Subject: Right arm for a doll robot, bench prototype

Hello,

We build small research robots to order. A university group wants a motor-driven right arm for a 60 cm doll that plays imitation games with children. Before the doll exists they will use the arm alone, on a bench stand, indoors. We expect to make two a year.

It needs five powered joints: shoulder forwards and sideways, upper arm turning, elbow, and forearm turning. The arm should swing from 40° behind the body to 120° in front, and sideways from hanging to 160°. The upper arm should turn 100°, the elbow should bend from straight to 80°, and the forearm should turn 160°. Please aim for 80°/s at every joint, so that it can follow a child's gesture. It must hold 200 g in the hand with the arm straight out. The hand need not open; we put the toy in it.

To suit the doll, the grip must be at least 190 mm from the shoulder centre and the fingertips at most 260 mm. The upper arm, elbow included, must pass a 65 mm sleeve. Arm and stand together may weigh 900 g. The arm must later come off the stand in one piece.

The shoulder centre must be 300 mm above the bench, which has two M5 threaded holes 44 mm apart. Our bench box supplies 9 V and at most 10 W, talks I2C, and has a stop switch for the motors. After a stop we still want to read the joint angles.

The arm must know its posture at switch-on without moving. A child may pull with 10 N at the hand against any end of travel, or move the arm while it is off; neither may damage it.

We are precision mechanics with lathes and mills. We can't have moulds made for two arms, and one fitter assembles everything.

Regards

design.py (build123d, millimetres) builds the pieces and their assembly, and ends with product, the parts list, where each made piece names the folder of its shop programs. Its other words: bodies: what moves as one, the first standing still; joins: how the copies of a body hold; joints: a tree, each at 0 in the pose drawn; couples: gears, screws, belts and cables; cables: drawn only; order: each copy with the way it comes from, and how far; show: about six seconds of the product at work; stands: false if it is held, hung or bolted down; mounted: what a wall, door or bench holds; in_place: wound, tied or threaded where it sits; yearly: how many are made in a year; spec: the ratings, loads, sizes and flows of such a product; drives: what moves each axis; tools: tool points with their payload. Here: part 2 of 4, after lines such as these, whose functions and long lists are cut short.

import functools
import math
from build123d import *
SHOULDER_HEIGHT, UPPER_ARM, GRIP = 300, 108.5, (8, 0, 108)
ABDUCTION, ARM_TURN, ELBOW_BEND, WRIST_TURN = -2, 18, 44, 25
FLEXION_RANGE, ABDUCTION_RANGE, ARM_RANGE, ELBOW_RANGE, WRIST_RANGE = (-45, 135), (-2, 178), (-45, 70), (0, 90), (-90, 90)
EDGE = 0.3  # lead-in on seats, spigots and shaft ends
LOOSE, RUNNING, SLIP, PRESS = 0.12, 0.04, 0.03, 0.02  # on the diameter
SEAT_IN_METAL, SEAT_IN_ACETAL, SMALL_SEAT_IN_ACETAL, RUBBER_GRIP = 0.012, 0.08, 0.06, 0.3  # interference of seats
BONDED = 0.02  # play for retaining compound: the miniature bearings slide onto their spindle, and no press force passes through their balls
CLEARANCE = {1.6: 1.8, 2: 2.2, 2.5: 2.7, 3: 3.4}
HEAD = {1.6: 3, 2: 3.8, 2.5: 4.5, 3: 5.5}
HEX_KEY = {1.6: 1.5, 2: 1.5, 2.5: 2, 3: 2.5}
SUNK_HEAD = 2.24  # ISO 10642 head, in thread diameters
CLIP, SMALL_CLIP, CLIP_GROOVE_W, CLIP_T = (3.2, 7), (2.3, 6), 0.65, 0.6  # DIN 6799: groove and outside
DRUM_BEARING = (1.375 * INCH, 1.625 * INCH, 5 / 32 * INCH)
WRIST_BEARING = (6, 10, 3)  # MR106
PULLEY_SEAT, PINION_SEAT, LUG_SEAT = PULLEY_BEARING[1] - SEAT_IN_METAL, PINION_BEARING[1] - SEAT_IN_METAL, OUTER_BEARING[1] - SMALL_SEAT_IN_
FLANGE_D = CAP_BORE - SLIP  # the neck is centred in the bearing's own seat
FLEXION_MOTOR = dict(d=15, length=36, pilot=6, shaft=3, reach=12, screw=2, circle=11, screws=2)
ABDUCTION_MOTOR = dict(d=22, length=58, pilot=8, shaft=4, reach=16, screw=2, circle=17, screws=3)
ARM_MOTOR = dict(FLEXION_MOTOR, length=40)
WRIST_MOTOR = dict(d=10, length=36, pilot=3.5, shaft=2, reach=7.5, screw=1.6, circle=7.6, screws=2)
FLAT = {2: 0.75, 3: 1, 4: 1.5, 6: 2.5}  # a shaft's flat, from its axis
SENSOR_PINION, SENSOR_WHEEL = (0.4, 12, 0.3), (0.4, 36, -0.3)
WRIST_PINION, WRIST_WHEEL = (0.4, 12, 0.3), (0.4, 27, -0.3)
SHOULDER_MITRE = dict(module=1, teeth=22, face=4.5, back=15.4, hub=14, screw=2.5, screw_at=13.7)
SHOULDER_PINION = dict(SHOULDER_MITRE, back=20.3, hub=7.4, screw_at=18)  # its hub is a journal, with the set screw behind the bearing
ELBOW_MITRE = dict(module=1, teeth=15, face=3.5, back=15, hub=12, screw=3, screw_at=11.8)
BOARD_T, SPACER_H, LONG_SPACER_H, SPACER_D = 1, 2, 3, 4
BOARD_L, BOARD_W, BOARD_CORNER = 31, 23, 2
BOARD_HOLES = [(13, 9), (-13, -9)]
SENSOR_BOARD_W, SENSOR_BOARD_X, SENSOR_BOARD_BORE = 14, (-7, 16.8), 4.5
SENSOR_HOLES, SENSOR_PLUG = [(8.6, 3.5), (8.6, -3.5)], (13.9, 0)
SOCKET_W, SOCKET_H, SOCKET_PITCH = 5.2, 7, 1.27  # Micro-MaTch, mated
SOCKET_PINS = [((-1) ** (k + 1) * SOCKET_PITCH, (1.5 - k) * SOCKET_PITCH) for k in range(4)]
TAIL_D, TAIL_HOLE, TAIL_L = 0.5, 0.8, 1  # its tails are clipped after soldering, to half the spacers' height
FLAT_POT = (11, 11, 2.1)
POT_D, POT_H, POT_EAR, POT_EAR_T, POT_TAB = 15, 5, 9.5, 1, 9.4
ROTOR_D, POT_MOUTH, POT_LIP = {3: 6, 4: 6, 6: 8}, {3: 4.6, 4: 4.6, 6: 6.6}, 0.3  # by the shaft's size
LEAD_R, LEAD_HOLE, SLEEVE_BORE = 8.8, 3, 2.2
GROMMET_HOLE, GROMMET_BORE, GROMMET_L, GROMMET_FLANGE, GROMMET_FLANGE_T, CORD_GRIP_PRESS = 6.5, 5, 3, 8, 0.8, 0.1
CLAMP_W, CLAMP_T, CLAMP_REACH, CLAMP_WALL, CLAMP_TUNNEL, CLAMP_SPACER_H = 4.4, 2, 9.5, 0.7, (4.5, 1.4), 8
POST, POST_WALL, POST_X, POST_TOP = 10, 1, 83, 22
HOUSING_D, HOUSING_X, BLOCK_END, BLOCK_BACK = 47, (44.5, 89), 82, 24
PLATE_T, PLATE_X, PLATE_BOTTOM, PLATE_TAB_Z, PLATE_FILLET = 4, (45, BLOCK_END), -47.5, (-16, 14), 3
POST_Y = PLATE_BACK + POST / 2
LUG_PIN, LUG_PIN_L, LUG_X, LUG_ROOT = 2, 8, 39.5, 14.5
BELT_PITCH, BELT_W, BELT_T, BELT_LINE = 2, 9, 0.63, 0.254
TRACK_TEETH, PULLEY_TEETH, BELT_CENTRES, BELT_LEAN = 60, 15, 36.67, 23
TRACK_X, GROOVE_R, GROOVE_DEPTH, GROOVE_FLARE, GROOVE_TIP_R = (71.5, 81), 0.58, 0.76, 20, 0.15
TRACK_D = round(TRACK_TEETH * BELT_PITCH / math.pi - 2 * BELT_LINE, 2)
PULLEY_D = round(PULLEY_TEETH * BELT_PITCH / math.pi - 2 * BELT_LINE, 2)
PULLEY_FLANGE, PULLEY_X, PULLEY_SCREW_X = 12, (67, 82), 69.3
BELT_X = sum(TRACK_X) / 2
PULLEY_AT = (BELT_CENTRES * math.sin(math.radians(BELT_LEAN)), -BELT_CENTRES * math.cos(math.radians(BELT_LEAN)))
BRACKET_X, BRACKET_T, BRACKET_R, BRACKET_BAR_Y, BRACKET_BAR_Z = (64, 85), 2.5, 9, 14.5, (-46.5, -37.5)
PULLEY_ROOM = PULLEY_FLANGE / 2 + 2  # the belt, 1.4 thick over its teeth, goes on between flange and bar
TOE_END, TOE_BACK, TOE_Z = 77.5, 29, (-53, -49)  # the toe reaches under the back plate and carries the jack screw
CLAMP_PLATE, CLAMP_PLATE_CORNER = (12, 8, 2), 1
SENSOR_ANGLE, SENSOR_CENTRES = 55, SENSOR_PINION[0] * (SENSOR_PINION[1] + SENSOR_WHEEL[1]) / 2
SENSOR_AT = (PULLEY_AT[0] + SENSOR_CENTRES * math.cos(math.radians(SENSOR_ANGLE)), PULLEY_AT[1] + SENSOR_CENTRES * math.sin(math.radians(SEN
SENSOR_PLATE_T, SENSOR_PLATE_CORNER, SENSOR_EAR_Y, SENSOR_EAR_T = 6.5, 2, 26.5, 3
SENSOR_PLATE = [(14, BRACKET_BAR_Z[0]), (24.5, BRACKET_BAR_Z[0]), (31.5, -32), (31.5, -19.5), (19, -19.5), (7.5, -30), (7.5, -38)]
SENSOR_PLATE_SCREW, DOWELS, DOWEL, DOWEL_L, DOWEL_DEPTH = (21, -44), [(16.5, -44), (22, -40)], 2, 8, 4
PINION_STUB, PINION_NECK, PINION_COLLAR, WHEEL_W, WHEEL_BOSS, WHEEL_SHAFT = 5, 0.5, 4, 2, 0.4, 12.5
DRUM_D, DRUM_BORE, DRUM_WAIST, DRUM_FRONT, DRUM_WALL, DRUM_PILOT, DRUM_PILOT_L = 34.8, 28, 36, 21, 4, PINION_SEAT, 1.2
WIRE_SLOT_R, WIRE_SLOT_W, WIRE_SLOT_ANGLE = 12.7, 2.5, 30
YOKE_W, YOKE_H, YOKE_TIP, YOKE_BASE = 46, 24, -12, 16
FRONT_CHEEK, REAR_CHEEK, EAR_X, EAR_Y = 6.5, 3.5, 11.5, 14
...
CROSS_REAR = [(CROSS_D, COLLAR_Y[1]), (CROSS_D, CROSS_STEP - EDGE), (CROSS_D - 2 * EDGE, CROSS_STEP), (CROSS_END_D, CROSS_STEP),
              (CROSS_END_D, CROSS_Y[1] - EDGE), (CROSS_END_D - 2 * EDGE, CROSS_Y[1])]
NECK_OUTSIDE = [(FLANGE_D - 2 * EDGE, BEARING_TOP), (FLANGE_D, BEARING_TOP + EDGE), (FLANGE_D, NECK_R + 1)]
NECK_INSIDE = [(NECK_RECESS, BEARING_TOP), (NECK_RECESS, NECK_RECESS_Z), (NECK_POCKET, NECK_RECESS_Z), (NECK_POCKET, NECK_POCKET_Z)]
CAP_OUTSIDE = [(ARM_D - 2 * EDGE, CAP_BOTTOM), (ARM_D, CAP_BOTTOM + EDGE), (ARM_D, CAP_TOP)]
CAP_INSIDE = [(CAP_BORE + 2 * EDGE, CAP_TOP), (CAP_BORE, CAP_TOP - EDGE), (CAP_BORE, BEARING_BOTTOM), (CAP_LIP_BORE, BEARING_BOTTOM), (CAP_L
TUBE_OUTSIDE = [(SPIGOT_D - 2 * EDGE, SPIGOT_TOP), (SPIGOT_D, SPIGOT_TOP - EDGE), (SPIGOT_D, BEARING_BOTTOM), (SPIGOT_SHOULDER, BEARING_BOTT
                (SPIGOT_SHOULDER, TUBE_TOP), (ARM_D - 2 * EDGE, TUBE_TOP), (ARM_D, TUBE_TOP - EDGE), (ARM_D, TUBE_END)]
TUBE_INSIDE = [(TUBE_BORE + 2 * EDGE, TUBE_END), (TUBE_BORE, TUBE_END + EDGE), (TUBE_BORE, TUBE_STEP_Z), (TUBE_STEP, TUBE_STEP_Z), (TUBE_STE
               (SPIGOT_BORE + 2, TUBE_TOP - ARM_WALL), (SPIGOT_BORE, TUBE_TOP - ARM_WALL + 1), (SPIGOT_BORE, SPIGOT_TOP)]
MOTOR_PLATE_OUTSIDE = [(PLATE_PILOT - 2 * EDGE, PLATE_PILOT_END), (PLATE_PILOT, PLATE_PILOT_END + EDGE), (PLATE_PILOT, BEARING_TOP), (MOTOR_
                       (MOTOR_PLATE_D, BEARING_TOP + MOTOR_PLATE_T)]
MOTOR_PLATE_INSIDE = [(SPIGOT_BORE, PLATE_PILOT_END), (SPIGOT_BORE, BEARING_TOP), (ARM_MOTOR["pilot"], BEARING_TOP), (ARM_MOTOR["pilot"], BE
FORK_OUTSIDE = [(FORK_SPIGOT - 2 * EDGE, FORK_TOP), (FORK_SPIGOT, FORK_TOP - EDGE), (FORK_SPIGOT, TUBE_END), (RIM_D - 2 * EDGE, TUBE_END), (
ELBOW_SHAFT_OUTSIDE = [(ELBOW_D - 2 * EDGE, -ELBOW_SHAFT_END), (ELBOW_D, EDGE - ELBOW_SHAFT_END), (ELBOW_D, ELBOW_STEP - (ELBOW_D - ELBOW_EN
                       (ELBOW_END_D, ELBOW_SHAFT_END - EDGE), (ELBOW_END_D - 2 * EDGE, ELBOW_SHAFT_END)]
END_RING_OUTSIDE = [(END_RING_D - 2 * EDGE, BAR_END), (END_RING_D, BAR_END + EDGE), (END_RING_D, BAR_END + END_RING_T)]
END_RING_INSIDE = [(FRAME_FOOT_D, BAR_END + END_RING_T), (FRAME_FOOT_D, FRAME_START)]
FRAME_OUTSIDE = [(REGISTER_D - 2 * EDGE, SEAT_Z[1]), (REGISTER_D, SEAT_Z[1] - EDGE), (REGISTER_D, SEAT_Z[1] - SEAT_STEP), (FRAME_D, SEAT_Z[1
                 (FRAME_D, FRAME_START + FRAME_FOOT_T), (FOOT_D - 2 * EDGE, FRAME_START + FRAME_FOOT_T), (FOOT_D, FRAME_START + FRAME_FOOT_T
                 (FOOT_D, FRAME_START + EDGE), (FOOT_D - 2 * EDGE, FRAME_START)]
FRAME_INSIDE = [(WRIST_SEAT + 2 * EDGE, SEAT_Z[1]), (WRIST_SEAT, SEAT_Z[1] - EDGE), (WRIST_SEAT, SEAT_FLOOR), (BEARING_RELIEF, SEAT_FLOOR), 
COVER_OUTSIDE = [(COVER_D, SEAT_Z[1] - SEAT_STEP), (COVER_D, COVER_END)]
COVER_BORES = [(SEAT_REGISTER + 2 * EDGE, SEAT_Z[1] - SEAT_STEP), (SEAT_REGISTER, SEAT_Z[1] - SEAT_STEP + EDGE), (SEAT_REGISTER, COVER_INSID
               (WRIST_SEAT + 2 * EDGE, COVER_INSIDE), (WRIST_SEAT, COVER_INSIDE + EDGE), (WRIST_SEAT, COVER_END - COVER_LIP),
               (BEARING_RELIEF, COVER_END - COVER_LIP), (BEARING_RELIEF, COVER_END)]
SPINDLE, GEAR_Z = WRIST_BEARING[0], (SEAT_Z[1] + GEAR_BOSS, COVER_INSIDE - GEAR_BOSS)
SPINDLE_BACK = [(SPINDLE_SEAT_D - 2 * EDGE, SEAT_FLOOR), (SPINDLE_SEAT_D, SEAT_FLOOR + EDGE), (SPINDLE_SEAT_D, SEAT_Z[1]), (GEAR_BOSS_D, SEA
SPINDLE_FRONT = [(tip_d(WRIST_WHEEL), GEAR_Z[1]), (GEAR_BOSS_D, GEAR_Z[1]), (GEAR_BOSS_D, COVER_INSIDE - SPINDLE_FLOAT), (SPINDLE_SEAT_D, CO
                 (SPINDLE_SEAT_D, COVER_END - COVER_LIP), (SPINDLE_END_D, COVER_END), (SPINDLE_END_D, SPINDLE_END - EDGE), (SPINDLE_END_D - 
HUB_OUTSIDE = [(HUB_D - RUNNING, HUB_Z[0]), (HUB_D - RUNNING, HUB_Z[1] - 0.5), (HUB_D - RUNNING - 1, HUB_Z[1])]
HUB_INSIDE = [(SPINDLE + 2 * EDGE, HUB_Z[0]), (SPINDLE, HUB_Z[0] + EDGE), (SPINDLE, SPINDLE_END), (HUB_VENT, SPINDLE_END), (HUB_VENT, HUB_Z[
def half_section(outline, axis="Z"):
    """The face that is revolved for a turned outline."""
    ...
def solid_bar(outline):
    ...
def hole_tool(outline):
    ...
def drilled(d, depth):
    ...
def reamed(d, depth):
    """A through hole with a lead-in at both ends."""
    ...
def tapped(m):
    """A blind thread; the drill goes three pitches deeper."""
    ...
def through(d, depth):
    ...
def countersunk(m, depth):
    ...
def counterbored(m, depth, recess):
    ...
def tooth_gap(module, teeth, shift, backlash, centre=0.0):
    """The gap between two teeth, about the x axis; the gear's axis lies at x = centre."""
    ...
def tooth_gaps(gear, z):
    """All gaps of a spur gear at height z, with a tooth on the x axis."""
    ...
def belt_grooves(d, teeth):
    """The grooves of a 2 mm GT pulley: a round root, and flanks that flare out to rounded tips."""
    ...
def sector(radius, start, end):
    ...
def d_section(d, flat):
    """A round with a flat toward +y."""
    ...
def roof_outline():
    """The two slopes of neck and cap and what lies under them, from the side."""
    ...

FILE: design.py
def make_motor_bracket():
    """The jack screw in its toe bears on the back plate's lower edge, so the motor's side of the belt's pull stays in metal."""
    corner = Vector(BRACKET_BAR_Y, BRACKET_BAR_Z[0])
    reach = corner - Vector(PULLEY_AT)
    tangent = Vector(PULLEY_AT) + Vector(polar(BRACKET_R, math.degrees(math.atan2(reach.Y, reach.X) - math.acos(BRACKET_R / reach.length))))
    heel = corner + (corner - tangent) * (TOE_Z[0] - corner.Y) / (corner.Y - tangent.Y)
    with BuildPart() as bracket:
        with BuildSketch(Plane.YZ.offset(BRACKET_X[0])):
            with Locations(PULLEY_AT):
                Circle(BRACKET_R)
            Polygon(tangent, corner, (BLOCK_BACK, corner.Y), *[(y, PULLEY_AT[1] + BRACKET_R) for y in (BLOCK_BACK, PULLEY_AT[0])], align=None)
        extrude(amount=BRACKET_T)
        with BuildSketch(Plane.YZ.offset(BRACKET_X[0])):
            with Locations(corner):
                Rectangle(BLOCK_BACK - BRACKET_BAR_Y, BRACKET_BAR_Z[1] - BRACKET_BAR_Z[0], align=Align.MIN)
            with Locations(PULLEY_AT):
                Circle(PULLEY_ROOM, mode=Mode.SUBTRACT)
        extrude(amount=BRACKET_X[1] - BRACKET_X[0])
        with BuildSketch(Plane.YZ.offset(BRACKET_X[0])):
            Polygon(corner, heel, *[(TOE_BACK, z) for z in TOE_Z], (BLOCK_BACK, TOE_Z[1]), (BLOCK_BACK, corner.Y), align=None)
        extrude(amount=TOE_END - BRACKET_X[0])
        with Locations(FLEXION_FACE * Pos(0, 0, BRACKET_T)):
            add(through(FLEXION_MOTOR["pilot"], BRACKET_T), mode=Mode.SUBTRACT)
        with Locations(*FLEXION_SCREWS):
            add(countersunk(2, BRACKET_T), mode=Mode.SUBTRACT)
        with Locations(*deeper(BRACKET_SCREWS, CLAMP_PLATE[2] + PLATE_T), *deeper([SENSOR_PLATE_SPOT], SENSOR_PLATE_T)):
            add(tapped(2.5), mode=Mode.SUBTRACT)
        with Locations(JACK_SPOT):
            add(through(3, TOE_Z[1] - TOE_Z[0]), mode=Mode.SUBTRACT)
        with Locations(*DOWEL_SPOTS):
            add(drilled(DOWEL, DOWEL_DEPTH + 1), mode=Mode.SUBTRACT)
    return bracket.part


def make_sensor_plate():
    """Carries the pulley's outboard bearing and the sensor wheel, and so sets the centres of the sensor's gears; its thin ear passes the post."""
    with BuildPart() as plate:
        with BuildSketch(Plane.YZ.offset(BRACKET_X[1])) as outline:
            Polygon(*SENSOR_PLATE, align=None)
            fillet(outline.vertices(), SENSOR_PLATE_CORNER)
        extrude(amount=SENSOR_PLATE_T)
        with Locations((BRACKET_X[1], SENSOR_EAR_Y, 0)):
            Box(SENSOR_PLATE_T - SENSOR_EAR_T, POST, 2 * HOUSING_D, align=(Align.MIN, Align.MIN, Align.MAX), mode=Mode.SUBTRACT)
        with Locations(PULLEY_SEAT_SPOT):
            add(hole_tool(PULLEY_SEAT_BORE), mode=Mode.SUBTRACT)
        with Locations(*deeper([FLEXION_SENSOR], SPACER_H)):
            add(reamed(4, SENSOR_PLATE_T), mode=Mode.SUBTRACT)
        with Locations(*far_side(DOWEL_SPOTS, 0)):
            add(reamed(DOWEL + BONDED, SENSOR_PLATE_T), mode=Mode.SUBTRACT)
        with Locations(SENSOR_PLATE_SPOT):
            add(through(CLEARANCE[2.5], SENSOR_PLATE_T), mode=Mode.SUBTRACT)
        with Locations(*board_spots(FLEXION_SENSOR, SENSOR_HOLES, -SPACER_H)):
            add(through(2, SENSOR_EAR_T), mode=Mode.SUBTRACT)
    return plate.part


def make_sensor_pinion():
    """Pressed into the pulley, it is also the pulley's outboard journal; its bearing slides off with the sensor plate when the belt is changed."""
    with BuildPart() as pinion:
        revolve(half_section(solid_bar(SENSOR_PINION_STUB + SENSOR_PINION_JOURNAL)), Axis.Z)
        extrude(tooth_gaps(SENSOR_PINION, PINION_TEETH[0]), WHEEL_W, dir=PZ, mode=Mode.SUBTRACT)
    return pinion.part


def clip_groove(start, clip=CLIP):
    """The groove of a DIN 6799 clip, as a turned outline."""
    groove, outside = clip
    return [(groove, start), (outside, start), (outside, start + CLIP_GROOVE_W), (groove, start + CLIP_GROOVE_W)]


def make_sensor_wheel():
    with BuildPart() as wheel:
        revolve(half_section(solid_bar(SENSOR_WHEEL_OUTSIDE)), Axis.Z)
        revolve(half_section(clip_groove(WHEEL_CLIP_Z)), Axis.Z, mode=Mode.SUBTRACT)
        extrude(tooth_gaps(SENSOR_WHEEL, SENSOR_WHEEL_OUTSIDE[0][1]), WHEEL_W, dir=PZ, mode=Mode.SUBTRACT)
        with Locations((0, FLAT[4], SENSOR_PLATE_T + SPACER_H)):
            Box(4, 1, WHEEL_SHAFT, align=(Align.CENTER, Align.MIN, Align.MIN), mode=Mode.SUBTRACT)
    return wheel.part


# First and second axis

def make_cylinder():
    with BuildPart() as drum:
        revolve(half_section(DRUM_NOSE + DRUM_FRONT_SEAT + DRUM_REAR_SEAT + DRUM_INSIDE, "X"), Axis.X)
        extrude(Plane.YZ.offset(TRACK_X[0]) * belt_grooves(TRACK_D, TRACK_TEETH), TRACK_X[1] - TRACK_X[0], dir=PX, mode=Mode.SUBTRACT)
        with BuildSketch(Plane.YZ.offset(DRUM_FRONT)):
            for middle in (90, 270):
                SlotArc(arc(WIRE_SLOT_R, middle - WIRE_SLOT_ANGLE / 2, middle + WIRE_SLOT_ANGLE / 2), WIRE_SLOT_W)
        extrude(amount=DRUM_WALL, mode=Mode.SUBTRACT)
        with Locations(*ABDUCTION_SCREWS):
            add(counterbored(2, DRUM_WALL, DRUM_WALL), mode=Mode.SUBTRACT)
        with Locations(*YOKE_SCREWS):
            add(through(2.5, 2 * DRUM_WALL), mode=Mode.SUBTRACT)
        with Locations(*board_spots(ABDUCTION_BOARD, BOARD_HOLES, -SPACER_H)):
            add(tapped(2), mode=Mode.SUBTRACT)
        with Locations(LUG_SPOT * Pos(0, 0, DRUM_WALL)):
            add(through(LUG_PIN, 2 * DRUM_WALL), mode=Mode.SUBTRACT)
    return drum.part


def make_yoke():
    front = -YOKE_W / 2
    with BuildPart() as yoke:
        with BuildSketch(Plane.XY.offset(-YOKE_H / 2)):
            Polygon((YOKE_TIP, front), (DRUM_FRONT, front), (DRUM_FRONT, REAR_INSIDE), (EAR_X, REAR_INSIDE), (EAR_X, EAR_Y), (YOKE_BASE, EAR_Y),
                    (YOKE_BASE, FRONT_INSIDE), (YOKE_TIP, FRONT_INSIDE), align=None)
        extrude(amount=YOKE_H)
        with BuildSketch(Plane.YZ.offset(BOSS_X)):
            Circle(BOSS_D / 2)
        extrude(amount=YOKE_BASE - BOSS_X)
        with BuildSketch(Plane.XZ.offset(-front)):
            Circle(POCKET_W / 2)
            Rectangle(POCKET_W, YOKE_H, align=(Align.CENTER, Align.MIN))
        extrude(amount=-POCKET_DEPTH, mode=Mode.SUBTRACT)
        with Locations(spot((0, FRONT_INSIDE, 0), PY)):
            add(reamed(SHOULDER_BUSH["d"], FRONT_CHEEK - POCKET_DEPTH), mode=Mode.SUBTRACT)
        with Locations(BOSS_SPOT):  # one bore for the pinion's bearing and the cylinder's pilot
            add(reamed(PINION_SEAT, DRUM_FRONT - BOSS_X), mode=Mode.SUBTRACT)
        with Locations(KEY_WAY_SPOT):  # the way to the pinion's set screw
            add(through(CLEARANCE[2.5], YOKE_H / 2), mode=Mode.SUBTRACT)
        with Locations(*SPARE_SPOTS):
            add(drilled(SPARE_HOLE, SPARE_DEPTH), mode=Mode.SUBTRACT)
        with Locations(POCKET_SPOT):
            add(drilled(SPARE_HOLE, POCKET_HOLE_DEPTH), mode=Mode.SUBTRACT)
        with Locations(*YOKE_SCREWS):
            add(counterbored(2.5, 3, 3), mode=Mode.SUBTRACT)
        with Locations(*deeper(CHEEK_SPOTS, REAR_CHEEK)):
            add(through(2.5, REAR_INSIDE - EAR_Y), mode=Mode.SUBTRACT)
        with Locations(YOKE_CLAMP):
            add(tapped(2), mode=Mode.SUBTRACT)
    return yoke.part


def make_rear_cheek():
    with BuildPart() as cheek:
        with Locations((YOKE_TIP, REAR_INSIDE, 0)):
            Box(DRUM_FRONT - YOKE_TIP, REAR_CHEEK, YOKE_H, align=(Align.MIN, Align.MIN, Align.CENTER))
        with Locations(spot((0, YOKE_W / 2, 0), PY)):
            add(reamed(SHOULDER_BUSH["d"], REAR_CHEEK), mode=Mode.SUBTRACT)
        with Locations(*CHEEK_SPOTS):
            add(countersunk(2.5, REAR_CHEEK), mode=Mode.SUBTRACT)
        with Locations(*board_spots(ABDUCTION_SENSOR, SENSOR_HOLES, -SPACER_H)):
            add(through(2, REAR_CHEEK), mode=Mode.SUBTRACT)
        with Locations(CHEEK_PIN_SPOT):
            add(through(CHEEK_PIN, REAR_CHEEK), mode=Mode.SUBTRACT)
    return cheek.part


def lobe_outline():
    """The cross shaft's stop lobe, from the front: its two flanks meet the pin in the rear cheek."""
    start, end = ABDUCTION_RANGE[1] + LOBE_MARGIN, 360 + ABDUCTION_RANGE[0] - LOBE_MARGIN
    with BuildSketch() as lobe:
        with Locations(Rot(0, 0, (start + end) / 2)):
            Circle(CROSS_COLLAR / 2)
        add(sector(LOBE_R, start, end))
        fillet([v for v in lobe.vertices() if math.hypot(v.X, v.Y) < LOBE_R - 1], LOBE_FILLET)
    return lobe.face()


def make_cross_shaft():
    with BuildPart() as shaft:
        revolve(half_section(solid_bar(CROSS_FRONT + LOBE_BLANK + CROSS_REAR), "Y"), Axis.Y)
        extrude(Plane.XZ * lobe_outline(), YOKE_W, both=True, mode=Mode.INTERSECT)
        with Locations((FLAT[4], CROSS_FLAT_FROM, 0)):  # the potentiometer is at mid-track with the arm level
            Box(1, CROSS_Y[1], CROSS_SHAFT, align=(Align.MIN, Align.MIN, Align.CENTER), mode=Mode.SUBTRACT)
        with Locations(*CROSS_HOLES):
            Hole(CROSS_PIN / 2)
    return shaft.part


# Neck and upper arm

def blade_outline():
    """The neck's blade and gusset on the roof, from the side."""
    throat = (NECK_INNER, -math.sqrt(NECK_R ** 2 - NECK_INNER ** 2))
    with BuildSketch() as blade:
        with BuildLine():
            Polyline((-NECK_R, 0), (-NECK_R, GUSSET_TOP), (GUSSET_FOOT, roof_z(GUSSET_FOOT)), (-ARM_D / 2, roof_z(ARM_D / 2)), (ARM_D / 2, roof_z(ARM_D / 2)),
                     (ROOF_X, CAP_TOP), (NECK_INNER, CAP_TOP), throat)
            ThreePointArc(throat, (NECK_R, 0), (-NECK_R, 0))
        make_face()
        fillet([v for v in blade.vertices() if round(v.X, 1) in (NECK_INNER, GUSSET_FOOT) or round(v.Y, 1) == GUSSET_TOP], NECK_FILLET)
    return blade.face()


def make_neck():
    with BuildPart() as neck:
        extrude(Plane.XZ.offset(ARM_D / 2) * roof_outline(), ARM_D, dir=PY)
        extrude(Plane.XZ.offset(-NECK_Y[0]) * blade_outline(), NECK_Y[1] - NECK_Y[0], dir=PY)
        revolve(half_section(solid_bar(NECK_OUTSIDE)), Axis.Z, mode=Mode.INTERSECT)
        revolve(half_section(solid_bar(NECK_INSIDE)), Axis.Z, mode=Mode.SUBTRACT)
        with Locations(spot((0, 0, NECK_POCKET_Z), NZ)):
            add(drilled(ARM_MOTOR["shaft"], NECK_BORE_Z - NECK_POCKET_Z), mode=Mode.SUBTRACT)
        with Locations(NECK_GROMMET):
            add(through(GROMMET_HOLE, WIRE_HOLE_DEPTH), mode=Mode.SUBTRACT)
        with Locations(spot((0, NECK_Y[1], 0), PY)):
            add(reamed(CROSS_SHAFT, NECK_Y[1] - NECK_Y[0]), mode=Mode.SUBTRACT)
        with Locations((0, 0, NECK_R)):
            add(drilled(CROSS_PIN, CROSS_PIN_DEPTH), mode=Mode.SUBTRACT)
        with Locations(*NECK_TAPS):
            add(tapped(2), mode=Mode.SUBTRACT)
        with Locations(*NECK_WAYS):
            add(drilled(CLEARANCE[2.5], FLANGE_D / 2 - NECK_TAP_R), mode=Mode.SUBTRACT)
            add(through(2.5, FLANGE_D / 2), mode=Mode.SUBTRACT)
    return neck.part


def notch_outline():
    """The notch in the cap's lower face, whose square ends stop the tube's dog."""
    with BuildSketch() as notch:
        add(sector(ARM_D / 2 + 3, DOG_ANGLE + ARM_RANGE[0] - NOTCH_MARGIN, DOG_ANGLE + ARM_RANGE[1] + NOTCH_MARGIN))
        Circle(NOTCH_R, mode=Mode.SUBTRACT)
        fillet(notch.vertices(), NOTCH_CORNER)
    return notch.face()


def make_cap():
    with BuildPart() as cap:
        revolve(half_section(CAP_OUTSIDE + CAP_INSIDE), Axis.Z)
        extrude(Plane.XZ * roof_outline(), ARM_D, both=True, mode=Mode.INTERSECT)
        extrude(Pos(0, 0, CAP_BOTTOM) * notch_outline(), NOTCH_H, dir=PZ, mode=Mode.SUBTRACT)
        with Locations(*CAP_SCREWS):
            add(countersunk(2, 5), mode=Mode.SUBTRACT)
    return cap.part


def make_motor_plate():
    with BuildPart() as plate:
        revolve(half_section(MOTOR_PLATE_OUTSIDE + MOTOR_PLATE_INSIDE[::-1]), Axis.Z)
        with BuildSketch(Plane.XY.offset(BEARING_TOP)):
            SlotArc(arc(PLATE_SLOT_R, *PLATE_SLOT_ARC), PLATE_SLOT_W)
            with Locations(polar(LEAD_R, POT_ANGLE)):
                Circle(LEAD_HOLE / 2)
        extrude(amount=MOTOR_PLATE_T, mode=Mode.SUBTRACT)
        with Locations(*ARM_SCREWS, *MOTOR_PLATE_SCREWS):
            add(countersunk(2, MOTOR_PLATE_T + PLATE_PILOT_L), mode=Mode.SUBTRACT)
        with Locations(*ears(ARM_POT, 0)):
            add(through(2, MOTOR_PLATE_T), mode=Mode.SUBTRACT)
    return plate.part


def dog_outline():
    """The dog on the tube's upper face, which runs in the cap's notch."""
    with BuildSketch() as dog:
        add(sector(ARM_D / 2 - EDGE, DOG_ANGLE - DOG_ARC / 2, DOG_ANGLE + DOG_ARC / 2))
        Circle(DOG_R, mode=Mode.SUBTRACT)
        fillet([v for v in dog.vertices() if math.hypot(v.X, v.Y) < DOG_R + 0.01], DOG_CORNER)
    return dog.face()


def make_arm_tube():
    with BuildPart() as tube:
        revolve(half_section(TUBE_OUTSIDE + TUBE_INSIDE), Axis.Z)
        extrude(Pos(0, 0, TUBE_TOP) * dog_outline(), DOG_H, dir=PZ)
        with Locations(*SPIGOT_TAPS):
            add(tapped(2), mode=Mode.SUBTRACT)
        with Locations(*FORK_SCREWS):
            add(countersunk(2, 3), mode=Mode.SUBTRACT)
    return tube.part

def elbow_stop():
    """The block under the fork, from below: the carrier's stop screw meets its end when bent, and the carrier's pin its side when straight.

    It stands in front of the way on which the sensor's plug is pulled.
    """
    return Face.make_rect(ELBOW_STOP_W, ELBOW_STOP_Y[1] - ELBOW_STOP_Y[0], Plane((BAR_X, sum(ELBOW_STOP_Y) / 2, FORK_BOTTOM)))


def make_elbow_fork():
    with BuildPart() as fork:
        revolve(half_section(solid_bar(FORK_OUTSIDE)), Axis.Z)
        with BuildSketch(Plane.XY.offset(FORK_BOTTOM)):
            Circle(ARM_D)
            Rectangle(2 * LUG_OUTSIDE, LUG_W, mode=Mode.SUBTRACT)
            Rectangle(2 * LUG_INSIDE, LUG_W)
            with Locations((ELBOW_MOTOR_X, 0)):
                Circle(PINION_ROOM)
        extrude(amount=LUG_END - FORK_BOTTOM, mode=Mode.SUBTRACT)
        extrude(elbow_stop(), FORK_BOTTOM - ELBOW_STOP_END, dir=NZ)
        with BuildSketch(Plane.YZ):
            with Locations((0, LUG_END)):
                Rectangle(LUG_W + 2, 2 * LUG_CORNER)
                RectangleRounded(LUG_W, LUG_W, LUG_CORNER, align=(Align.CENTER, Align.MIN), mode=Mode.SUBTRACT)
        extrude(amount=ARM_D, both=True, mode=Mode.SUBTRACT)
        with BuildSketch(Plane.XY.offset(FORK_FLOOR)):
            Circle(FORK_RECESS / 2)
            Rectangle(ARM_D, MOTOR_NOTCH, align=(Align.MAX, Align.CENTER))
        extrude(amount=FORK_TOP - FORK_FLOOR, mode=Mode.SUBTRACT)
        floor = FORK_FLOOR - FORK_BOTTOM
        for d, places in ((ARM_MOTOR["pilot"], [(ELBOW_MOTOR_X, 0)]), (FORK_HOLE, [FORK_HOLE_AT]), (2, [(x, 0) for x in HOLDER_SCREW_X])):
            with Locations(*[(x, y, FORK_FLOOR) for x, y in places]):
                add(through(d, floor), mode=Mode.SUBTRACT)
        with Locations(*ELBOW_SCREWS, *LUG_SCREWS):
            add(countersunk(2, floor), mode=Mode.SUBTRACT)
        with Locations(*FORK_SCREWS):
            add(through(2, 8), mode=Mode.SUBTRACT)
        with Locations(SUPPORT_SCREW):
            add(counterbored(2, floor, SUPPORT_RECESS), mode=Mode.SUBTRACT)
        with Locations(*ELBOW_SEATS):
            add(hole_tool([(LUG_SEAT + 2 * EDGE, 0), (LUG_SEAT, -EDGE), (LUG_SEAT, LUG_INSIDE - LUG_OUTSIDE)]), mode=Mode.SUBTRACT)
    return fork.part


def make_pinion_support():
    """Carries the free end of the elbow pinion, and ties it to the elbow shaft so that the tooth forces bend neither motor shaft nor lug."""
    with BuildPart() as support:
        with BuildSketch(Plane.YZ.offset(ELBOW_MOTOR_X - SUPPORT_T / 2)) as outline:
            with Locations((0, -UPPER_ARM)):
                Circle(SUPPORT_EYE / 2)
                Rectangle(SUPPORT_Y, SUPPORT_W, align=(Align.MIN, Align.CENTER))
            with Locations((SUPPORT_Y, FORK_BOTTOM)):
                Rectangle(SUPPORT_W, UPPER_ARM + FORK_BOTTOM + SUPPORT_W / 2, align=(Align.CENTER, Align.MAX))
            fillet([v for v in outline.vertices() if abs(abs(v.Y + UPPER_ARM) - SUPPORT_W / 2) < 0.01], SUPPORT_FILLET)
        extrude(amount=SUPPORT_T)
        with Locations(spot((ELBOW_MOTOR_X + SUPPORT_T / 2, 0, -UPPER_ARM), PX)):
            add(reamed(ELBOW_SHAFT + SUPPORT_PLAY, SUPPORT_T), mode=Mode.SUBTRACT)
        with Locations(PILOT_SPOT):
            add(through(PILOT + PILOT_PLAY, SUPPORT_EYE / 2), mode=Mode.SUBTRACT)
        with Locations((ELBOW_MOTOR_X, SUPPORT_Y, FORK_BOTTOM)):
            add(tapped(2), mode=Mode.SUBTRACT)
        with Locations(ELBOW_CLAMP):
            add(through(2, SUPPORT_W + SUPPORT_FILLET), mode=Mode.SUBTRACT)
    return support.part


def make_board_holder():
    with BuildPart() as holder:
        with BuildSketch(Plane.YZ.offset(-BOARD_W / 2)):
            with Locations((0, FORK_FLOOR)):
                Rectangle(HOLDER_W, HOLDER_H - HOLDER_T, align=(Align.CENTER, Align.MIN))
            with Locations((0, FORK_FLOOR + HOLDER_T)):
                Rectangle(HOLDER_W - 2 * HOLDER_T, HOLDER_H, align=(Align.CENTER, Align.MIN), mode=Mode.SUBTRACT)
        extrude(amount=BOARD_W)
        with Locations((HOLDER_BASE_X, 0, HOLDER_WING_Z)):  # room for the elbow motor
            Box(BOARD_W, HOLDER_W, HOLDER_H, align=(Align.MAX, Align.CENTER, Align.MAX), mode=Mode.SUBTRACT)
        with Locations(*HOLDER_SCREWS):
            add(through(CLEARANCE[2], HOLDER_T), mode=Mode.SUBTRACT)
        with Locations(*[s for board in ARM_BOARDS for s in board_spots(board, BOARD_HOLES, -SPACER_H)]):
            add(through(2, HOLDER_T), mode=Mode.SUBTRACT)
    return holder.part


def make_elbow_shaft():
    with BuildPart() as shaft:
        revolve(half_section(solid_bar(ELBOW_SHAFT_OUTSIDE), "X"), Axis.X)
        for groove in ELBOW_GROOVES:
            revolve(half_section(clip_groove(*groove), "X"), Axis.X, mode=Mode.SUBTRACT)
        with Locations((DRIVE_FLAT[0], -FLAT[ELBOW_SHAFT], 0)):  # for the set screws of gear and carrier
            Box(DRIVE_FLAT[1] - DRIVE_FLAT[0], 1, ELBOW_SHAFT, align=(Align.MIN, Align.MAX, Align.CENTER), mode=Mode.SUBTRACT)
        with Locations((SENSOR_FLAT_FROM, FLAT[ELBOW_SHAFT], 0)):  # the potentiometer is at mid-track with the elbow square
            Box(ELBOW_STEP - SENSOR_FLAT_FROM, 1, ELBOW_SHAFT, align=(Align.MIN, Align.MIN, Align.CENTER), mode=Mode.SUBTRACT)
    return shaft.part


# Forearm and hand

def make_carrier():
    with BuildPart() as bar:
        with BuildSketch(Plane.YZ.offset(BAR_X - BAR / 2)):
            Circle(BAR / 2)
            Rectangle(BAR, BAR_END, align=(Align.CENTER, Align.MIN))
        extrude(amount=BAR)
        with Locations(spot((BAR_X + BAR / 2, 0, 0), PX)):
            add(reamed(ELBOW_SHAFT, BAR), mode=Mode.SUBTRACT)
        with BuildSketch(Plane.XZ.offset(BAR / 2)):  # lightening pocket in the underside
            with Locations((BAR_X, sum(BAR_POCKET_Z) / 2)):
                RectangleRounded(BAR_POCKET, BAR_POCKET_Z[1] - BAR_POCKET_Z[0], BAR_POCKET_R)
        extrude(amount=-BAR_POCKET_DEPTH, mode=Mode.SUBTRACT)
        with Locations(BAR_SET_SCREW, STOP_SCREW_SPOT):
            add(through(3, BAR / 2), mode=Mode.SUBTRACT)
        with Locations(HEEL_PIN_SPOT):
            add(drilled(LUG_PIN, HEEL_PIN_DEPTH), mode=Mode.SUBTRACT)
        with Locations(*deeper(BAR_SCREWS, FRAME_START - BAR_END)):
            add(tapped(2), mode=Mode.SUBTRACT)
    return bar.part


def make_end_ring():
    with BuildPart() as ring:
        revolve(half_section(solid_bar(END_RING_OUTSIDE + END_RING_INSIDE)), Axis.Z)
        with Locations(*BAR_SCREWS):
            add(countersunk(2, END_RING_T), mode=Mode.SUBTRACT)
        with Locations(*FRAME_SCREWS):
            add(through(CLEARANCE[2], END_RING_T), mode=Mode.SUBTRACT)
        with Locations(FOREARM_HOLE_AT):
            Hole(GROMMET_HOLE / 2, 2 * BAR_END)
    return ring.part


def make_inner_frame():
    foot_top, seat = FRAME_START + FRAME_FOOT_T, SEAT_Z[1] - SEAT_Z[0]
    with BuildPart() as frame:
        revolve(half_section(solid_bar(FRAME_INSIDE[::-1] + FRAME_OUTSIDE)), Axis.Z)
        with BuildSketch(Plane.XY.offset(foot_top)):
            Circle(FRAME_FOOT_D)
            with Locations((sum(FRAME_WEB_X) / 2, 0)):
                Rectangle(FRAME_WEB_X[1] - FRAME_WEB_X[0], FRAME_FOOT_D, mode=Mode.SUBTRACT)
        extrude(amount=SEAT_Z[0] - foot_top, mode=Mode.SUBTRACT)
        for d, at in ((MOTOR_WAY, MOTOR_WAY_AT), (GROMMET_HOLE, FOREARM_HOLE_AT)):
            with Locations((*at, foot_top)):
                add(through(d, FRAME_FOOT_T), mode=Mode.SUBTRACT)
        with Locations(*deeper(FRAME_SCREWS, FRAME_START - BAR_END)):
            add(through(2, FRAME_FOOT_T), mode=Mode.SUBTRACT)
        for d, at in ((WRIST_MOTOR["pilot"], (BAR_X, 0)), (LEAD_HOLE, polar(LEAD_R, WRIST_POT_ANGLE))):
            with Locations((*at, SEAT_Z[1])):
                add(through(d, seat), mode=Mode.SUBTRACT)
        with Locations(*WRIST_SCREWS):
            add(counterbored(1.6, seat, seat), mode=Mode.SUBTRACT)
        with Locations(*ears(WRIST_POT, SEAT_Z[1] - COVER_END), *board_spots(WRIST_BOARD, BOARD_HOLES, -SPACER_H)):
            add(through(2, seat), mode=Mode.SUBTRACT)
        with Locations(*WRIST_PINS):
            add(through(WRIST_PIN, FRAME_FOOT_T), mode=Mode.SUBTRACT)
    return frame.part


def make_gear_cover():
    with BuildPart() as cover:
        revolve(half_section(COVER_OUTSIDE + COVER_BORES[::-1]), Axis.Z)
        with Locations(*ears(WRIST_POT, 0)):
            add(through(CLEARANCE[2], COVER_END - COVER_INSIDE), mode=Mode.SUBTRACT)
        with Locations(WRIST_LEAD):
            add(through(LEAD_HOLE, COVER_END - COVER_INSIDE), mode=Mode.SUBTRACT)
    return cover.part


def make_wrist_pinion():
    shaft = WRIST_MOTOR["shaft"]
    with BuildPart() as pinion:
        Cylinder(tip_d(WRIST_PINION) / 2, GEAR_W + GEAR_BOSS, align=(Align.CENTER, Align.CENTER, Align.MIN))
        extrude(tooth_gaps(WRIST_PINION, 0) + [d_section(shaft + SLIP, FLAT[shaft] + SLIP / 2)], GEAR_W + GEAR_BOSS, dir=PZ, mode=Mode.SUBTRACT)
    return pinion.part


def make_spindle():
    with BuildPart() as spindle:
        revolve(half_section(solid_bar(SPINDLE_BACK + SPINDLE_FRONT)), Axis.Z)
        extrude(tooth_gaps(WRIST_WHEEL, GEAR_Z[0]), GEAR_W, dir=PZ, mode=Mode.SUBTRACT)
        with Locations((0, FLAT[SPINDLE], COVER_END)):
            Box(SPINDLE, 1, HUB_Z[1], align=(Align.CENTER, Align.MIN, Align.MIN), mode=Mode.SUBTRACT)
    return spindle.part


def make_inner_cylinder():
    """The shell's hub. The floor of its bore stops on the spindle's end, and so sets the shell's gap to the end ring."""
    with BuildPart() as hub:
        revolve(half_section(HUB_OUTSIDE + HUB_INSIDE[::-1]), Axis.Z)
        for m, place in HUB_THREADS.items():
            with Locations(place):
                add(through(m, HUB_D / 2), mode=Mode.SUBTRACT)
    return hub.part


def limb_section(outer, inner, half, fullness):
    """A rounded section between two edges of the limb: fullness 2 is an ellipse."""
    a, b = Vector(outer[0], 0, outer[1]), Vector(inner[0], 0, inner[1])
    ring = [Vector(*polar(1, 22.5 * k)) for k in range(17)]
    ring = [p * (abs(p.X) ** fullness + abs(p.Y) ** fullness) ** (-1 / fullness) for p in ring]
    points = [(a + b) / 2 + (b - a) / 2 * p.X + Vector(0, half * p.Y, 0) for p in ring]
    up, lean = Vector(0, half * math.pi / 8, 0), (b - a) / 1000
    halves = ((points[:9], [up - lean, -up - lean]), (points[8:], [lean - up, lean + up]))
    return Face(Wire([Edge.make_spline(side, ways, parameters=list(range(9)), scale=False) for side, ways in halves]))


def with_half_steps(rows):
    """The rows, and one more between each two on a smooth curve through them."""
    flat = [(*outer, *inner, half, fullness) for outer, inner, half, fullness in rows]
    before, after = ([2 * u - v for u, v in zip(end, near)] for end, near in (flat[:2], flat[:-3:-1]))
    padded, out = [before, *flat, after], [flat[0]]
    for k, row in enumerate(flat[1:]):
        out += [[(9 * (b + c) - a - d) / 16 for a, b, c, d in zip(*padded[k:k + 4])], row]
    return [(row[:2], row[2:4], *row[4:]) for row in out]


@functools.cache
def make_forearm_shell():
    with BuildPart() as shell:
        loft([limb_section(*row) for row in with_half_steps(SHELL_ROWS)])
        revolve(half_section(solid_bar([(END_RING_D, SHELL_START), (END_RING_D, COLLAR_END - 0.5), (END_RING_D - 1, COLLAR_END)])), Axis.Z)
        loft([Face(Wire.make_circle(radius, Plane((x, y, z), PX, PY))) for y, (x, z), radius in PALM_HOLLOW], mode=Mode.SUBTRACT)
        fillet(shell.edges(Select.NEW), PALM_BLEND)
        with BuildSketch(Plane.XZ):
            SlotArc(Edge.make_line(*THUMB_GAP_LINE), THUMB_GAP)
        extrude(amount=END_RING_D, both=True, mode=Mode.SUBTRACT)
        fillet(shell.edges(Select.NEW), FINGER_BLEND)
        add(hole_tool(SHELL_INSIDE + HUB_SEAT), mode=Mode.SUBTRACT)
        with Locations((SHELL_LUG_AT[0], 0, SHELL_LUG_AT[1])):  # meets the two pins in the frame's foot
            Box(*SHELL_LUG, align=(Align.MIN, Align.CENTER, Align.MIN))
        with Locations(SHELL_SCREW):
            add(counterbored(2, 5, 5), mode=Mode.SUBTRACT)
    return shell.part


# Circuit boards

def make_motor_board():
    with BuildPart() as board:
        with BuildSketch():
            RectangleRounded(BOARD_L, BOARD_W, BOARD_CORNER)
            with Locations(*BOARD_HOLES):
                Circle(CLEARANCE[2] / 2, mode=Mode.SUBTRACT)
        extrude(amount=BOARD_T)
    return board.part


def make_abduction_board():
    return make_motor_board()


def make_wrist_board():
    return make_motor_board()


def make_sensor_board():
    with BuildPart() as board:
        with BuildSketch():
            with Locations((sum(SENSOR_BOARD_X) / 2, 0)):
                RectangleRounded(SENSOR_BOARD_X[1] - SENSOR_BOARD_X[0], SENSOR_BOARD_W, BOARD_CORNER)
            Circle(SENSOR_BOARD_BORE / 2, mode=Mode.SUBTRACT)
            with Locations(*SENSOR_HOLES):
                Circle(CLEARANCE[2] / 2, mode=Mode.SUBTRACT)
            with Locations(SENSOR_PLUG), Locations(*SOCKET_PINS):
                Circle(TAIL_HOLE / 2, mode=Mode.SUBTRACT)
        extrude(amount=BOARD_T)
    return board.part


# Bought parts

def make_gearmotor(motor):
    """The case of motor, gearhead and encoder; its mounting face lies at z = 0."""
    d, length, head = motor["d"], motor["length"], 0.48 * motor["length"]
    with BuildPart() as case:
        revolve(half_section([(0, -length), (d - 1, -length), (d - 0.4, EDGE - length), (d - 0.4, -head), (d, -head), (d, -EDGE), (d - 2 * EDGE, 0), (motor["pilot"], 0),
                              (motor["pilot"], 1), (motor["shaft"] + RUNNING, 1), (motor["shaft"] + RUNNING, -5), (0, -5)]), Axis.Z)
        with Locations(*face_screws(motor, Location(), 0)):
            add(through(motor["screw"], 4.8), mode=Mode.SUBTRACT)
    return case.part


def make_gearmotor_shaft(motor):
    d = motor["shaft"]
    with BuildPart() as shaft:
        revolve(half_section(solid_bar([(d, -4.9), (d, motor["reach"] - 0.2), (d - 0.4, motor["reach"])])), Axis.Z)
        with Locations((0, FLAT[d], 1.5)):
            Box(d, 1, motor["reach"], align=(Align.CENTER, Align.MIN, Align.MIN), mode=Mode.SUBTRACT)
    return shaft.part


@functools.cache
def mitre_teeth(module, teeth, face):
    """The toothed cone of a mitre gear, and the height of its back."""
    pitch, lean = module * teeth / 2, math.sqrt(0.5)
    toe = 1 - face * lean / pitch
    tip, root = (pitch + module * lean, pitch - module * lean), (pitch - 1.8 * module * lean, pitch + 1.8 * module * lean)
    gap = Plane((pitch, 0, pitch), (1, 0, -1), (1, 0, 1)) * tooth_gap(module, teeth / lean, 0, 0.12 * module, -pitch / lean)
    cutter = Solid.make_loft([scale(gap, size, about=(0, 0, 0), mode=Mode.PRIVATE).wires()[0] for size in (toe - 0.05, 1.05)], ruled=True)
    with BuildPart() as cone:
        revolve(half_section(solid_bar([(2 * root[0] * toe, root[1] * toe), (2 * tip[0] * toe, tip[1] * toe), (2 * tip[0], tip[1]), (2 * root[0], root[1])])), Axis.Z)
        with PolarLocations(0, teeth, 90 + 180 / teeth):
            add(cutter, mode=Mode.SUBTRACT)
    return cone.part, root[1]


def mitre_blank(sizes, journal=(), phase=0):
    """A stock mitre gear with its apex at the origin, its hub toward +z, and a tooth at the phase's angle from +y."""
    (cone, start), hub, back = mitre_teeth(sizes["module"], sizes["teeth"], sizes["face"]), sizes["hub"], sizes["back"]
    with BuildPart() as gear:
        with Locations(Rot(0, 0, phase)):
            add(cone)
        revolve(half_section(solid_bar([(journal[0][0] if journal else hub, start), *journal, (hub, back - EDGE), (hub - 2 * EDGE, back)])), Axis.Z)
    return gear.part


def make_mitre_gear(sizes, bore, d_bore=False, **blank):
    """With a set screw toward +y."""
    with BuildPart() as gear:
        add(mitre_blank(sizes, **blank))
        extrude(d_section(bore, FLAT[bore] + PRESS) if d_bore else Face(Wire.make_circle(bore / 2)), sizes["back"], dir=PZ, mode=Mode.SUBTRACT)
        with Locations(radial(sizes["hub"] / 2 + 0.5, 90, sizes["screw_at"])):
            add(through(sizes["screw"], sizes["hub"] / 2), mode=Mode.SUBTRACT)
    return gear.part


def make_pinned_mitre_gear(sizes, bore):
    with BuildPart() as gear:
        add(mitre_blank(sizes))
        Hole(bore / 2, sizes["back"])
        with Locations(radial(sizes["hub"] / 2, 90, sizes["screw_at"])):
            add(through(CROSS_PIN, sizes["hub"]), mode=Mode.SUBTRACT)
    return gear.part


def make_pulley():
    start, teeth, end = 0, (TRACK_X[0] - PULLEY_X[0], TRACK_X[1] - PULLEY_X[0]), PULLEY_X[1] - PULLEY_X[0]
    bore = FLEXION_MOTOR["shaft"]
    with BuildPart() as pulley:
        revolve(half_section([(bore, start), (PULLEY_FLANGE, start), (PULLEY_FLANGE, teeth[0]), (PULLEY_D, teeth[0]), (PULLEY_D, teeth[1]), (PULLEY_FLANGE, teeth[1]),
                              (PULLEY_FLANGE, end), (bore + 2 * EDGE, end), (bore, end - EDGE)]), Axis.Z)
        extrude(Pos(0, 0, teeth[0]) * belt_grooves(PULLEY_D, PULLEY_TEETH), teeth[1] - teeth[0], dir=PZ, mode=Mode.SUBTRACT)
        with Locations(radial(PULLEY_FLANGE / 2, 90, PULLEY_SCREW_X - PULLEY_X[0])):
            add(through(3, PULLEY_FLANGE / 2), mode=Mode.SUBTRACT)
    return pulley.part


def belt_loop(grow):
    big, small = TRACK_D / 2 + grow, PULLEY_D / 2 + grow
    toward, wrap = BELT_LEAN - 90, math.degrees(math.acos((big - small) / BELT_CENTRES))
    a = [Vector(*polar(big, toward + turn)) for turn in (wrap, 180, -wrap)]
    b = [Vector(*PULLEY_AT) + Vector(*polar(small, toward + turn)) for turn in (-wrap, 0, wrap)]
    return Wire([Edge.make_three_point_arc(*a), Edge.make_line(a[2], b[0]), Edge.make_three_point_arc(*b), Edge.make_line(b[2], a[0])])


def make_belt():
    with BuildPart() as belt:
        extrude(Plane.YZ.offset(BELT_X - BELT_W / 2) * Face(belt_loop(BELT_T), [belt_loop(0.01)]), BELT_W, dir=PX)
    return belt.part


def make_inner_race(bearing):
    bore, outside, width = bearing[:3]
    land = bore + 0.32 * (outside - bore)
    with BuildPart() as race:
        revolve(half_section([(bore + EDGE, 0), (land, 0), (land, width), (bore + EDGE, width), (bore, width - EDGE / 2), (bore, EDGE / 2)]), Axis.Z)
    return race.part


def make_outer_race(bearing):
    """The outer ring with its two shields; a flange begins at z = 0."""
    bore, outside, width, *flange = bearing
    shield, land = bore + 0.32 * (outside - bore) + 0.1, outside - 0.32 * (outside - bore)
    corner = [(flange[0], 0), tuple(flange), (outside, flange[1])] if flange else [(outside - EDGE, 0), (outside, EDGE / 2)]
    with BuildPart() as race:
        revolve(half_section([(shield, EDGE), (land, EDGE), (land, 0), *corner, (outside, width - EDGE / 2), (outside - EDGE, width),
                              (land, width), (land, width - EDGE), (shield, width - EDGE)]), Axis.Z)
    return race.part


def make_shoulder_bush():
    bore, d, length, flange, thickness = (SHOULDER_BUSH[size] for size in ("bore", "d", "length", "flange", "flange_t"))
    d += SHOULDER_BUSH["grip"]
    with BuildPart() as bush:
        revolve(half_section([(bore, -length), (d - 2 * EDGE, -length), (d, EDGE - length), (d, 0), (flange, 0), (flange, thickness), (bore + 2 * EDGE, thickness), (bore, thickness - EDGE)]), Axis.Z)
    return bush.part


def rotor_room(shaft, height):
    mouth, rotor = POT_MOUTH[shaft], ROTOR_D[shaft]
    return hole_tool([(mouth, height), (mouth, height - POT_LIP), (rotor, height - POT_LIP), (rotor, POT_LIP), (mouth, POT_LIP), (mouth, 0)])


def make_flat_pot():
    with BuildPart() as pot:
        with BuildSketch():
            RectangleRounded(*FLAT_POT[:2], 1.5)
        extrude(amount=FLAT_POT[2])
        add(rotor_room(4, FLAT_POT[2]), mode=Mode.SUBTRACT)
    return pot.part


def make_round_pot(shaft):
    with BuildPart() as pot:
        Cylinder(POT_D / 2, POT_H, align=(Align.CENTER, Align.CENTER, Align.MIN))
        with BuildSketch():
            SlotCenterToCenter(2 * POT_EAR, 4, rotation=90)
            with Locations((0, POT_EAR), (0, -POT_EAR)):
                Circle(CLEARANCE[2] / 2, mode=Mode.SUBTRACT)
        extrude(amount=POT_EAR_T)
        with Locations((0, 0, 2)):  # terminal block
            Box(POT_TAB + 1, 4, 2, align=(Align.MIN, Align.CENTER, Align.MIN))
        add(rotor_room(shaft, POT_H), mode=Mode.SUBTRACT)
    return pot.part


def make_pot_rotor(shaft, height):
    with BuildPart() as rotor:
        with Locations((0, 0, height / 2)):
            Cylinder((ROTOR_D[shaft] - RUNNING) / 2, height - 2 * POT_LIP - RUNNING)
        extrude(d_section(shaft + PRESS, FLAT[shaft] + PRESS), height, dir=PZ, mode=Mode.SUBTRACT)
    return rotor.part


def socket_length(ways):
    return (ways - 1) * SOCKET_PITCH + 3.35


def make_ribbon_connector(ways, pins=()):
    """A Micro-MaTch socket with its ribbon plug, whose pin keys it."""
    with BuildPart() as connector:  # only the socket is soldered, and the plug comes off
        Box(SOCKET_W, socket_length(ways), 4, align=(Align.CENTER, Align.CENTER, Align.MIN))
        Box(SOCKET_W - 1, socket_length(ways) - 1.4, SOCKET_H, align=(Align.CENTER, Align.CENTER, Align.MIN))
        with Locations((0, 0, SOCKET_H)):
            Box(SOCKET_W, socket_length(ways), 2.4, align=(Align.CENTER, Align.CENTER, Align.MAX))
        for pin in pins:
            with Locations(pin):
                Cylinder(TAIL_D / 2, BOARD_T + TAIL_L, align=(Align.CENTER, Align.CENTER, Align.MAX))
    return connector.part


def make_crimp_connector(series, ways):
    """A socket with its keyed plug; the wires leave at the top."""
    row = (ways - 1) * series["pitch"]
    with BuildPart() as connector:  # only the socket is soldered, and the plug comes off
        Box(series["width"], row + 3, series["socket"], align=(Align.CENTER, Align.CENTER, Align.MIN))
        Box(series["width"] - 0.1, row + 2, series["mated"], align=(Align.CENTER, Align.CENTER, Align.MIN))
    return connector.part


def make_bench_plug():
    with BuildPart() as plug:
        Box(16, 14, 6, align=(Align.CENTER, Align.CENTER, Align.MIN))
        fillet(plug.edges().filter_by(Axis.Z), 1.5)
        with Locations((0, -7, 3)):
            Box(13, 6, 4, align=(Align.CENTER, Align.MAX, Align.CENTER))
    return plug.part


def make_cable_clamp():
    """Its screw hole lies at the origin, and its tunnel along x."""
    width, height = CLAMP_TUNNEL
    with BuildPart() as clamp:
        with BuildSketch(Plane.YZ):
            with Locations((-CLAMP_REACH, 0)):
                RectangleRounded(width + 2 * CLAMP_WALL, height + 2 * CLAMP_WALL, 1.2, align=(Align.CENTER, Align.MIN))
                Rectangle(CLAMP_REACH + CLAMP_W / 2, CLAMP_T, align=Align.MIN)
            with Locations((-CLAMP_REACH, CLAMP_WALL)):
                RectangleRounded(width, height, 0.6, align=(Align.CENTER, Align.MIN), mode=Mode.SUBTRACT)
        extrude(amount=CLAMP_W / 2, both=True)
        Hole(CLEARANCE[2] / 2)
    return clamp.part


def make_grommet():
    with BuildPart() as grommet:
        d = GROMMET_HOLE + RUBBER_GRIP
        revolve(half_section([(GROMMET_BORE, -GROMMET_L), (d, -GROMMET_L), (d, 0), (GROMMET_FLANGE, 0), (GROMMET_FLANGE, GROMMET_FLANGE_T), (GROMMET_BORE, GROMMET_FLANGE_T)]), Axis.Z)
    return grommet.part


def make_cord_grip():
    """A split bush that shuts on the bus as it is pressed into its hole."""
    d = GROMMET_HOLE + CORD_GRIP_PRESS
    with BuildPart() as grip:
        revolve(half_section(solid_bar([(d - 2 * EDGE, -GROMMET_L), (d, EDGE - GROMMET_L), (d, 0), (GROMMET_FLANGE, 0), (GROMMET_FLANGE, GROMMET_FLANGE_T)])), Axis.Z)
        with BuildSketch():
            RectangleRounded(*CLAMP_TUNNEL, 0.6)
        extrude(amount=GROMMET_L, both=True, mode=Mode.SUBTRACT)
    return grip.part


def make_sleeve(length):
    with BuildPart() as sleeve:
        Cylinder((LEAD_HOLE + RUBBER_GRIP) / 2, length, align=(Align.CENTER, Align.CENTER, Align.MAX))
        Hole(SLEEVE_BORE / 2, length)
    return sleeve.part


def make_slot_lining():
    """Keeps the bus from chafing as it sweeps along the motor plate's slot."""
    with BuildPart() as lining:
        with BuildSketch(Plane.XY.offset(BEARING_TOP)):
            SlotArc(arc(PLATE_SLOT_R, *PLATE_SLOT_ARC), PLATE_SLOT_W)
            SlotArc(arc(PLATE_SLOT_R, *PLATE_SLOT_ARC), PLATE_SLOT_W - 2 * LINING_T, mode=Mode.SUBTRACT)
        extrude(amount=MOTOR_PLATE_T)
    return lining.part


def make_spacer(height):
    with BuildPart() as spacer:
        Cylinder(SPACER_D / 2, height, align=(Align.CENTER, Align.CENTER, Align.MIN))
        Hole(CLEARANCE[2] / 2)
    return spacer.part


def screw(outline, key, depth):
    with BuildPart() as part:
        revolve(half_section(solid_bar(outline)), Axis.Z)
        with BuildSketch(Plane.XY.offset(outline[0][1])):
            RegularPolygon(key / 2, 6, major_radius=False)
        extrude(amount=-depth, mode=Mode.SUBTRACT)
    return part.part


def shank_end(m, length):
    return [(m, 0.12 * m - length), (0.76 * m, -length)]


@functools.cache
def make_cap_screw(m, length):
    return screw([(HEAD[m] - 0.15 * m, m), (HEAD[m], 0.9 * m), (HEAD[m], 0), (m, 0), *shank_end(m, length)], HEX_KEY[m], 0.55 * m)


@functools.cache
def make_sunk_screw(m, length):
    return screw([(SUNK_HEAD * m, 0), (m, (1 - SUNK_HEAD) * m / 2), *shank_end(m, length)], 0.65 * m, 0.44 * m)


@functools.cache
def make_set_screw(m, length):
    return screw([(m, 0), *shank_end(m, length)], m / 2, 1.5)


def make_nut(m, flats, height):
    with BuildPart() as nut:
        with BuildSketch():
            RegularPolygon(flats / 2, 6, major_radius=False)
            Circle(m / 2, mode=Mode.SUBTRACT)
        extrude(amount=height)
    return nut.part


def make_pin(d, length):
    with BuildPart() as pin:
        Cylinder(d / 2, length, align=(Align.CENTER, Align.CENTER, Align.MIN))
        chamfer(pin.edges().filter_by(GeomType.CIRCLE), d / 10)
    return pin.part

def make_spring_pin(d, length):
    with BuildPart() as pin:  # as it sits in its hole; free, it is 0.2 to 0.5 larger
        add(make_pin(d, length))
        Hole(0.3 * d, length)
        Box(d, d / 10, 2 * length, align=(Align.MIN, Align.CENTER, Align.CENTER), mode=Mode.SUBTRACT)
    return pin.part


def make_e_clip(groove, outside):
    jaw = [(0.39 * groove, 0), (0.39 * groove, 0.44 * groove), (0.75 * groove, outside / 2)]
    with BuildPart() as clip:
        with BuildSketch():
            Circle(outside / 2)
            Circle(groove / 2, mode=Mode.SUBTRACT)
            Polygon(*jaw, *[(-x, y) for x, y in jaw[::-1]], align=None, mode=Mode.SUBTRACT)
        extrude(amount=CLIP_T)
    return clip.part


STAND = Pos(POST_X, POST_Y, 0)
SHOULDER = Pos(0, 0, SHOULDER_HEIGHT)
NECK = SHOULDER * Rot(0, ABDUCTION, 0)
ARM = NECK * Rot(0, 0, ARM_TURN)
FOREARM = ARM * Pos(0, 0, -UPPER_ARM) * Rot(180 - ELBOW_BEND, 0, 0)
HAND = FOREARM * Rot(0, 0, WRIST_TURN)
BENCH_PLUG = Pos(112, 62, 0)

# Shafts and gears, turned so that their teeth mesh
PULLEY = SHOULDER * FLEXION_FACE * Pos(0, 0, PULLEY_X[0] - BRACKET_X[0])
SENSOR_DRIVE = PULLEY * Pos(0, 0, PULLEY_X[1] - PULLEY_X[0]) * Rot(0, 0, SENSOR_ANGLE)
SENSOR_RATIO = TRACK_TEETH / PULLEY_TEETH * SENSOR_PINION[1] / SENSOR_WHEEL[1]
SENSOR_SHAFT = SHOULDER * spot((BRACKET_X[1], *SENSOR_AT), PX, PY) * Rot(0, 0, -90 - SENSOR_RATIO * sum(FLEXION_RANGE) / 2)  # meshed so that mid-range is mid-track
ABDUCTION_PINION, PINION_PHASE = SHOULDER * spot((0, 0, 0), PX, NY), 180 / SHOULDER_MITRE["teeth"] + ABDUCTION
ABDUCTION_SHAFT = ABDUCTION_PINION * Pos(0, 0, DRUM_FRONT + DRUM_WALL) * Rot(0, 180, 0)
ABDUCTION_GEAR = NECK * spot((0, 0, 0), NY, PX)
ARM_SHAFT = NECK * Pos(0, 0, BEARING_TOP) * Rot(0, 0, NECK_SCREW_ANGLES[0] - 90)
ELBOW_PINION = ARM * Pos(ELBOW_MOTOR_X, 0, -UPPER_ARM) * Rot(0, 0, (ELBOW_BEND + 180 / ELBOW_MITRE["teeth"]) % (360 / ELBOW_MITRE["teeth"]))
ELBOW_MOTOR_SHAFT = ELBOW_PINION * Pos(0, 0, UPPER_ARM + FORK_FLOOR) * Rot(0, 180, 0)
ELBOW_GEAR = FOREARM * spot((ELBOW_MOTOR_X, 0, 0), PX, PZ)
WRIST_SHAFT = FOREARM * Pos(BAR_X, 0, SEAT_Z[0]) * Rot(0, 0, 180 / WRIST_PINION[1] - (WRIST_TURN + SPINDLE_TURN) * WRIST_WHEEL[1] / WRIST_PINION[1])
HAND_SPINDLE = HAND * Rot(0, 0, SPINDLE_TURN)
MOTOR_BOARDS = [SHOULDER * FLEXION_BOARD, SHOULDER * ABDUCTION_BOARD, ARM * ARM_BOARDS[0], ARM * ARM_BOARDS[1], FOREARM * WRIST_BOARD]
SENSOR_BOARDS = [SHOULDER * FLEXION_SENSOR, SHOULDER * ABDUCTION_SENSOR, ARM * ELBOW_SENSOR]


def on_flat(shaft, d, along, length):
    """A set screw whose tip bears on a shaft's flat, which faces +y."""
    return shaft * radial(FLAT[d] + length, 90, along)


PULLEY_SET_SCREW = on_flat(PULLEY, FLEXION_MOTOR["shaft"], PULLEY_SCREW_X - PULLEY_X[0], 4)
SHOULDER_SET_SCREW = on_flat(ABDUCTION_PINION, ABDUCTION_MOTOR["shaft"], SHOULDER_PINION["screw_at"], 3)
NECK_SET_SCREWS = [NECK * radial(seat + 5, angle, NECK_SCREW_Z) for seat, angle in zip((FLAT[ARM_MOTOR["shaft"]], ARM_MOTOR["shaft"] / 2), NECK_SCREW_ANGLES)]
ELBOW_SET_SCREWS = [on_flat(ELBOW_PINION, ARM_MOTOR["shaft"], ELBOW_MITRE["screw_at"], 4), on_flat(ELBOW_GEAR, ELBOW_SHAFT, ELBOW_MITRE["screw_at"], 4)]
CARRIER_SET_SCREW = on_flat(ELBOW_GEAR, ELBOW_SHAFT, BAR_X - ELBOW_MOTOR_X, 5)
HUB_SET_SCREW = on_flat(HAND_SPINDLE, SPINDLE, HUB_MIDDLE, 4)
ELBOW_CLIPS = [FOREARM * spot((x, 0, 0), PX, NZ) for x in (ELBOW_CLIP_X[0] - CLIP_T, ELBOW_CLIP_X[1] - CLIP_T, ELBOW_CLIP_X[2])]
CLAMPS = [SHOULDER * SUPPLY_CLAMP, SHOULDER * YOKE_CLAMP, SHOULDER * PLATE_CLAMP, ARM * ELBOW_CLAMP, SHOULDER * DRUM_CLAMP]
GROMMETS = [NECK * NECK_GROMMET, FOREARM * FOREARM_GROMMET]
BOARD_SCREWS = [MOTOR_BOARDS[1] * Pos(*BOARD_HOLES[0], BOARD_T), *[s for board in MOTOR_BOARDS[2:] for s in board_spots(board, BOARD_HOLES, BOARD_T)]]


if __name__ == "__main__":
    drum_inner, drum_outer = make_inner_race(DRUM_BEARING), make_outer_race(DRUM_BEARING)
    wrist_inner, wrist_outer = make_inner_race(WRIST_BEARING), make_outer_race(WRIST_BEARING)
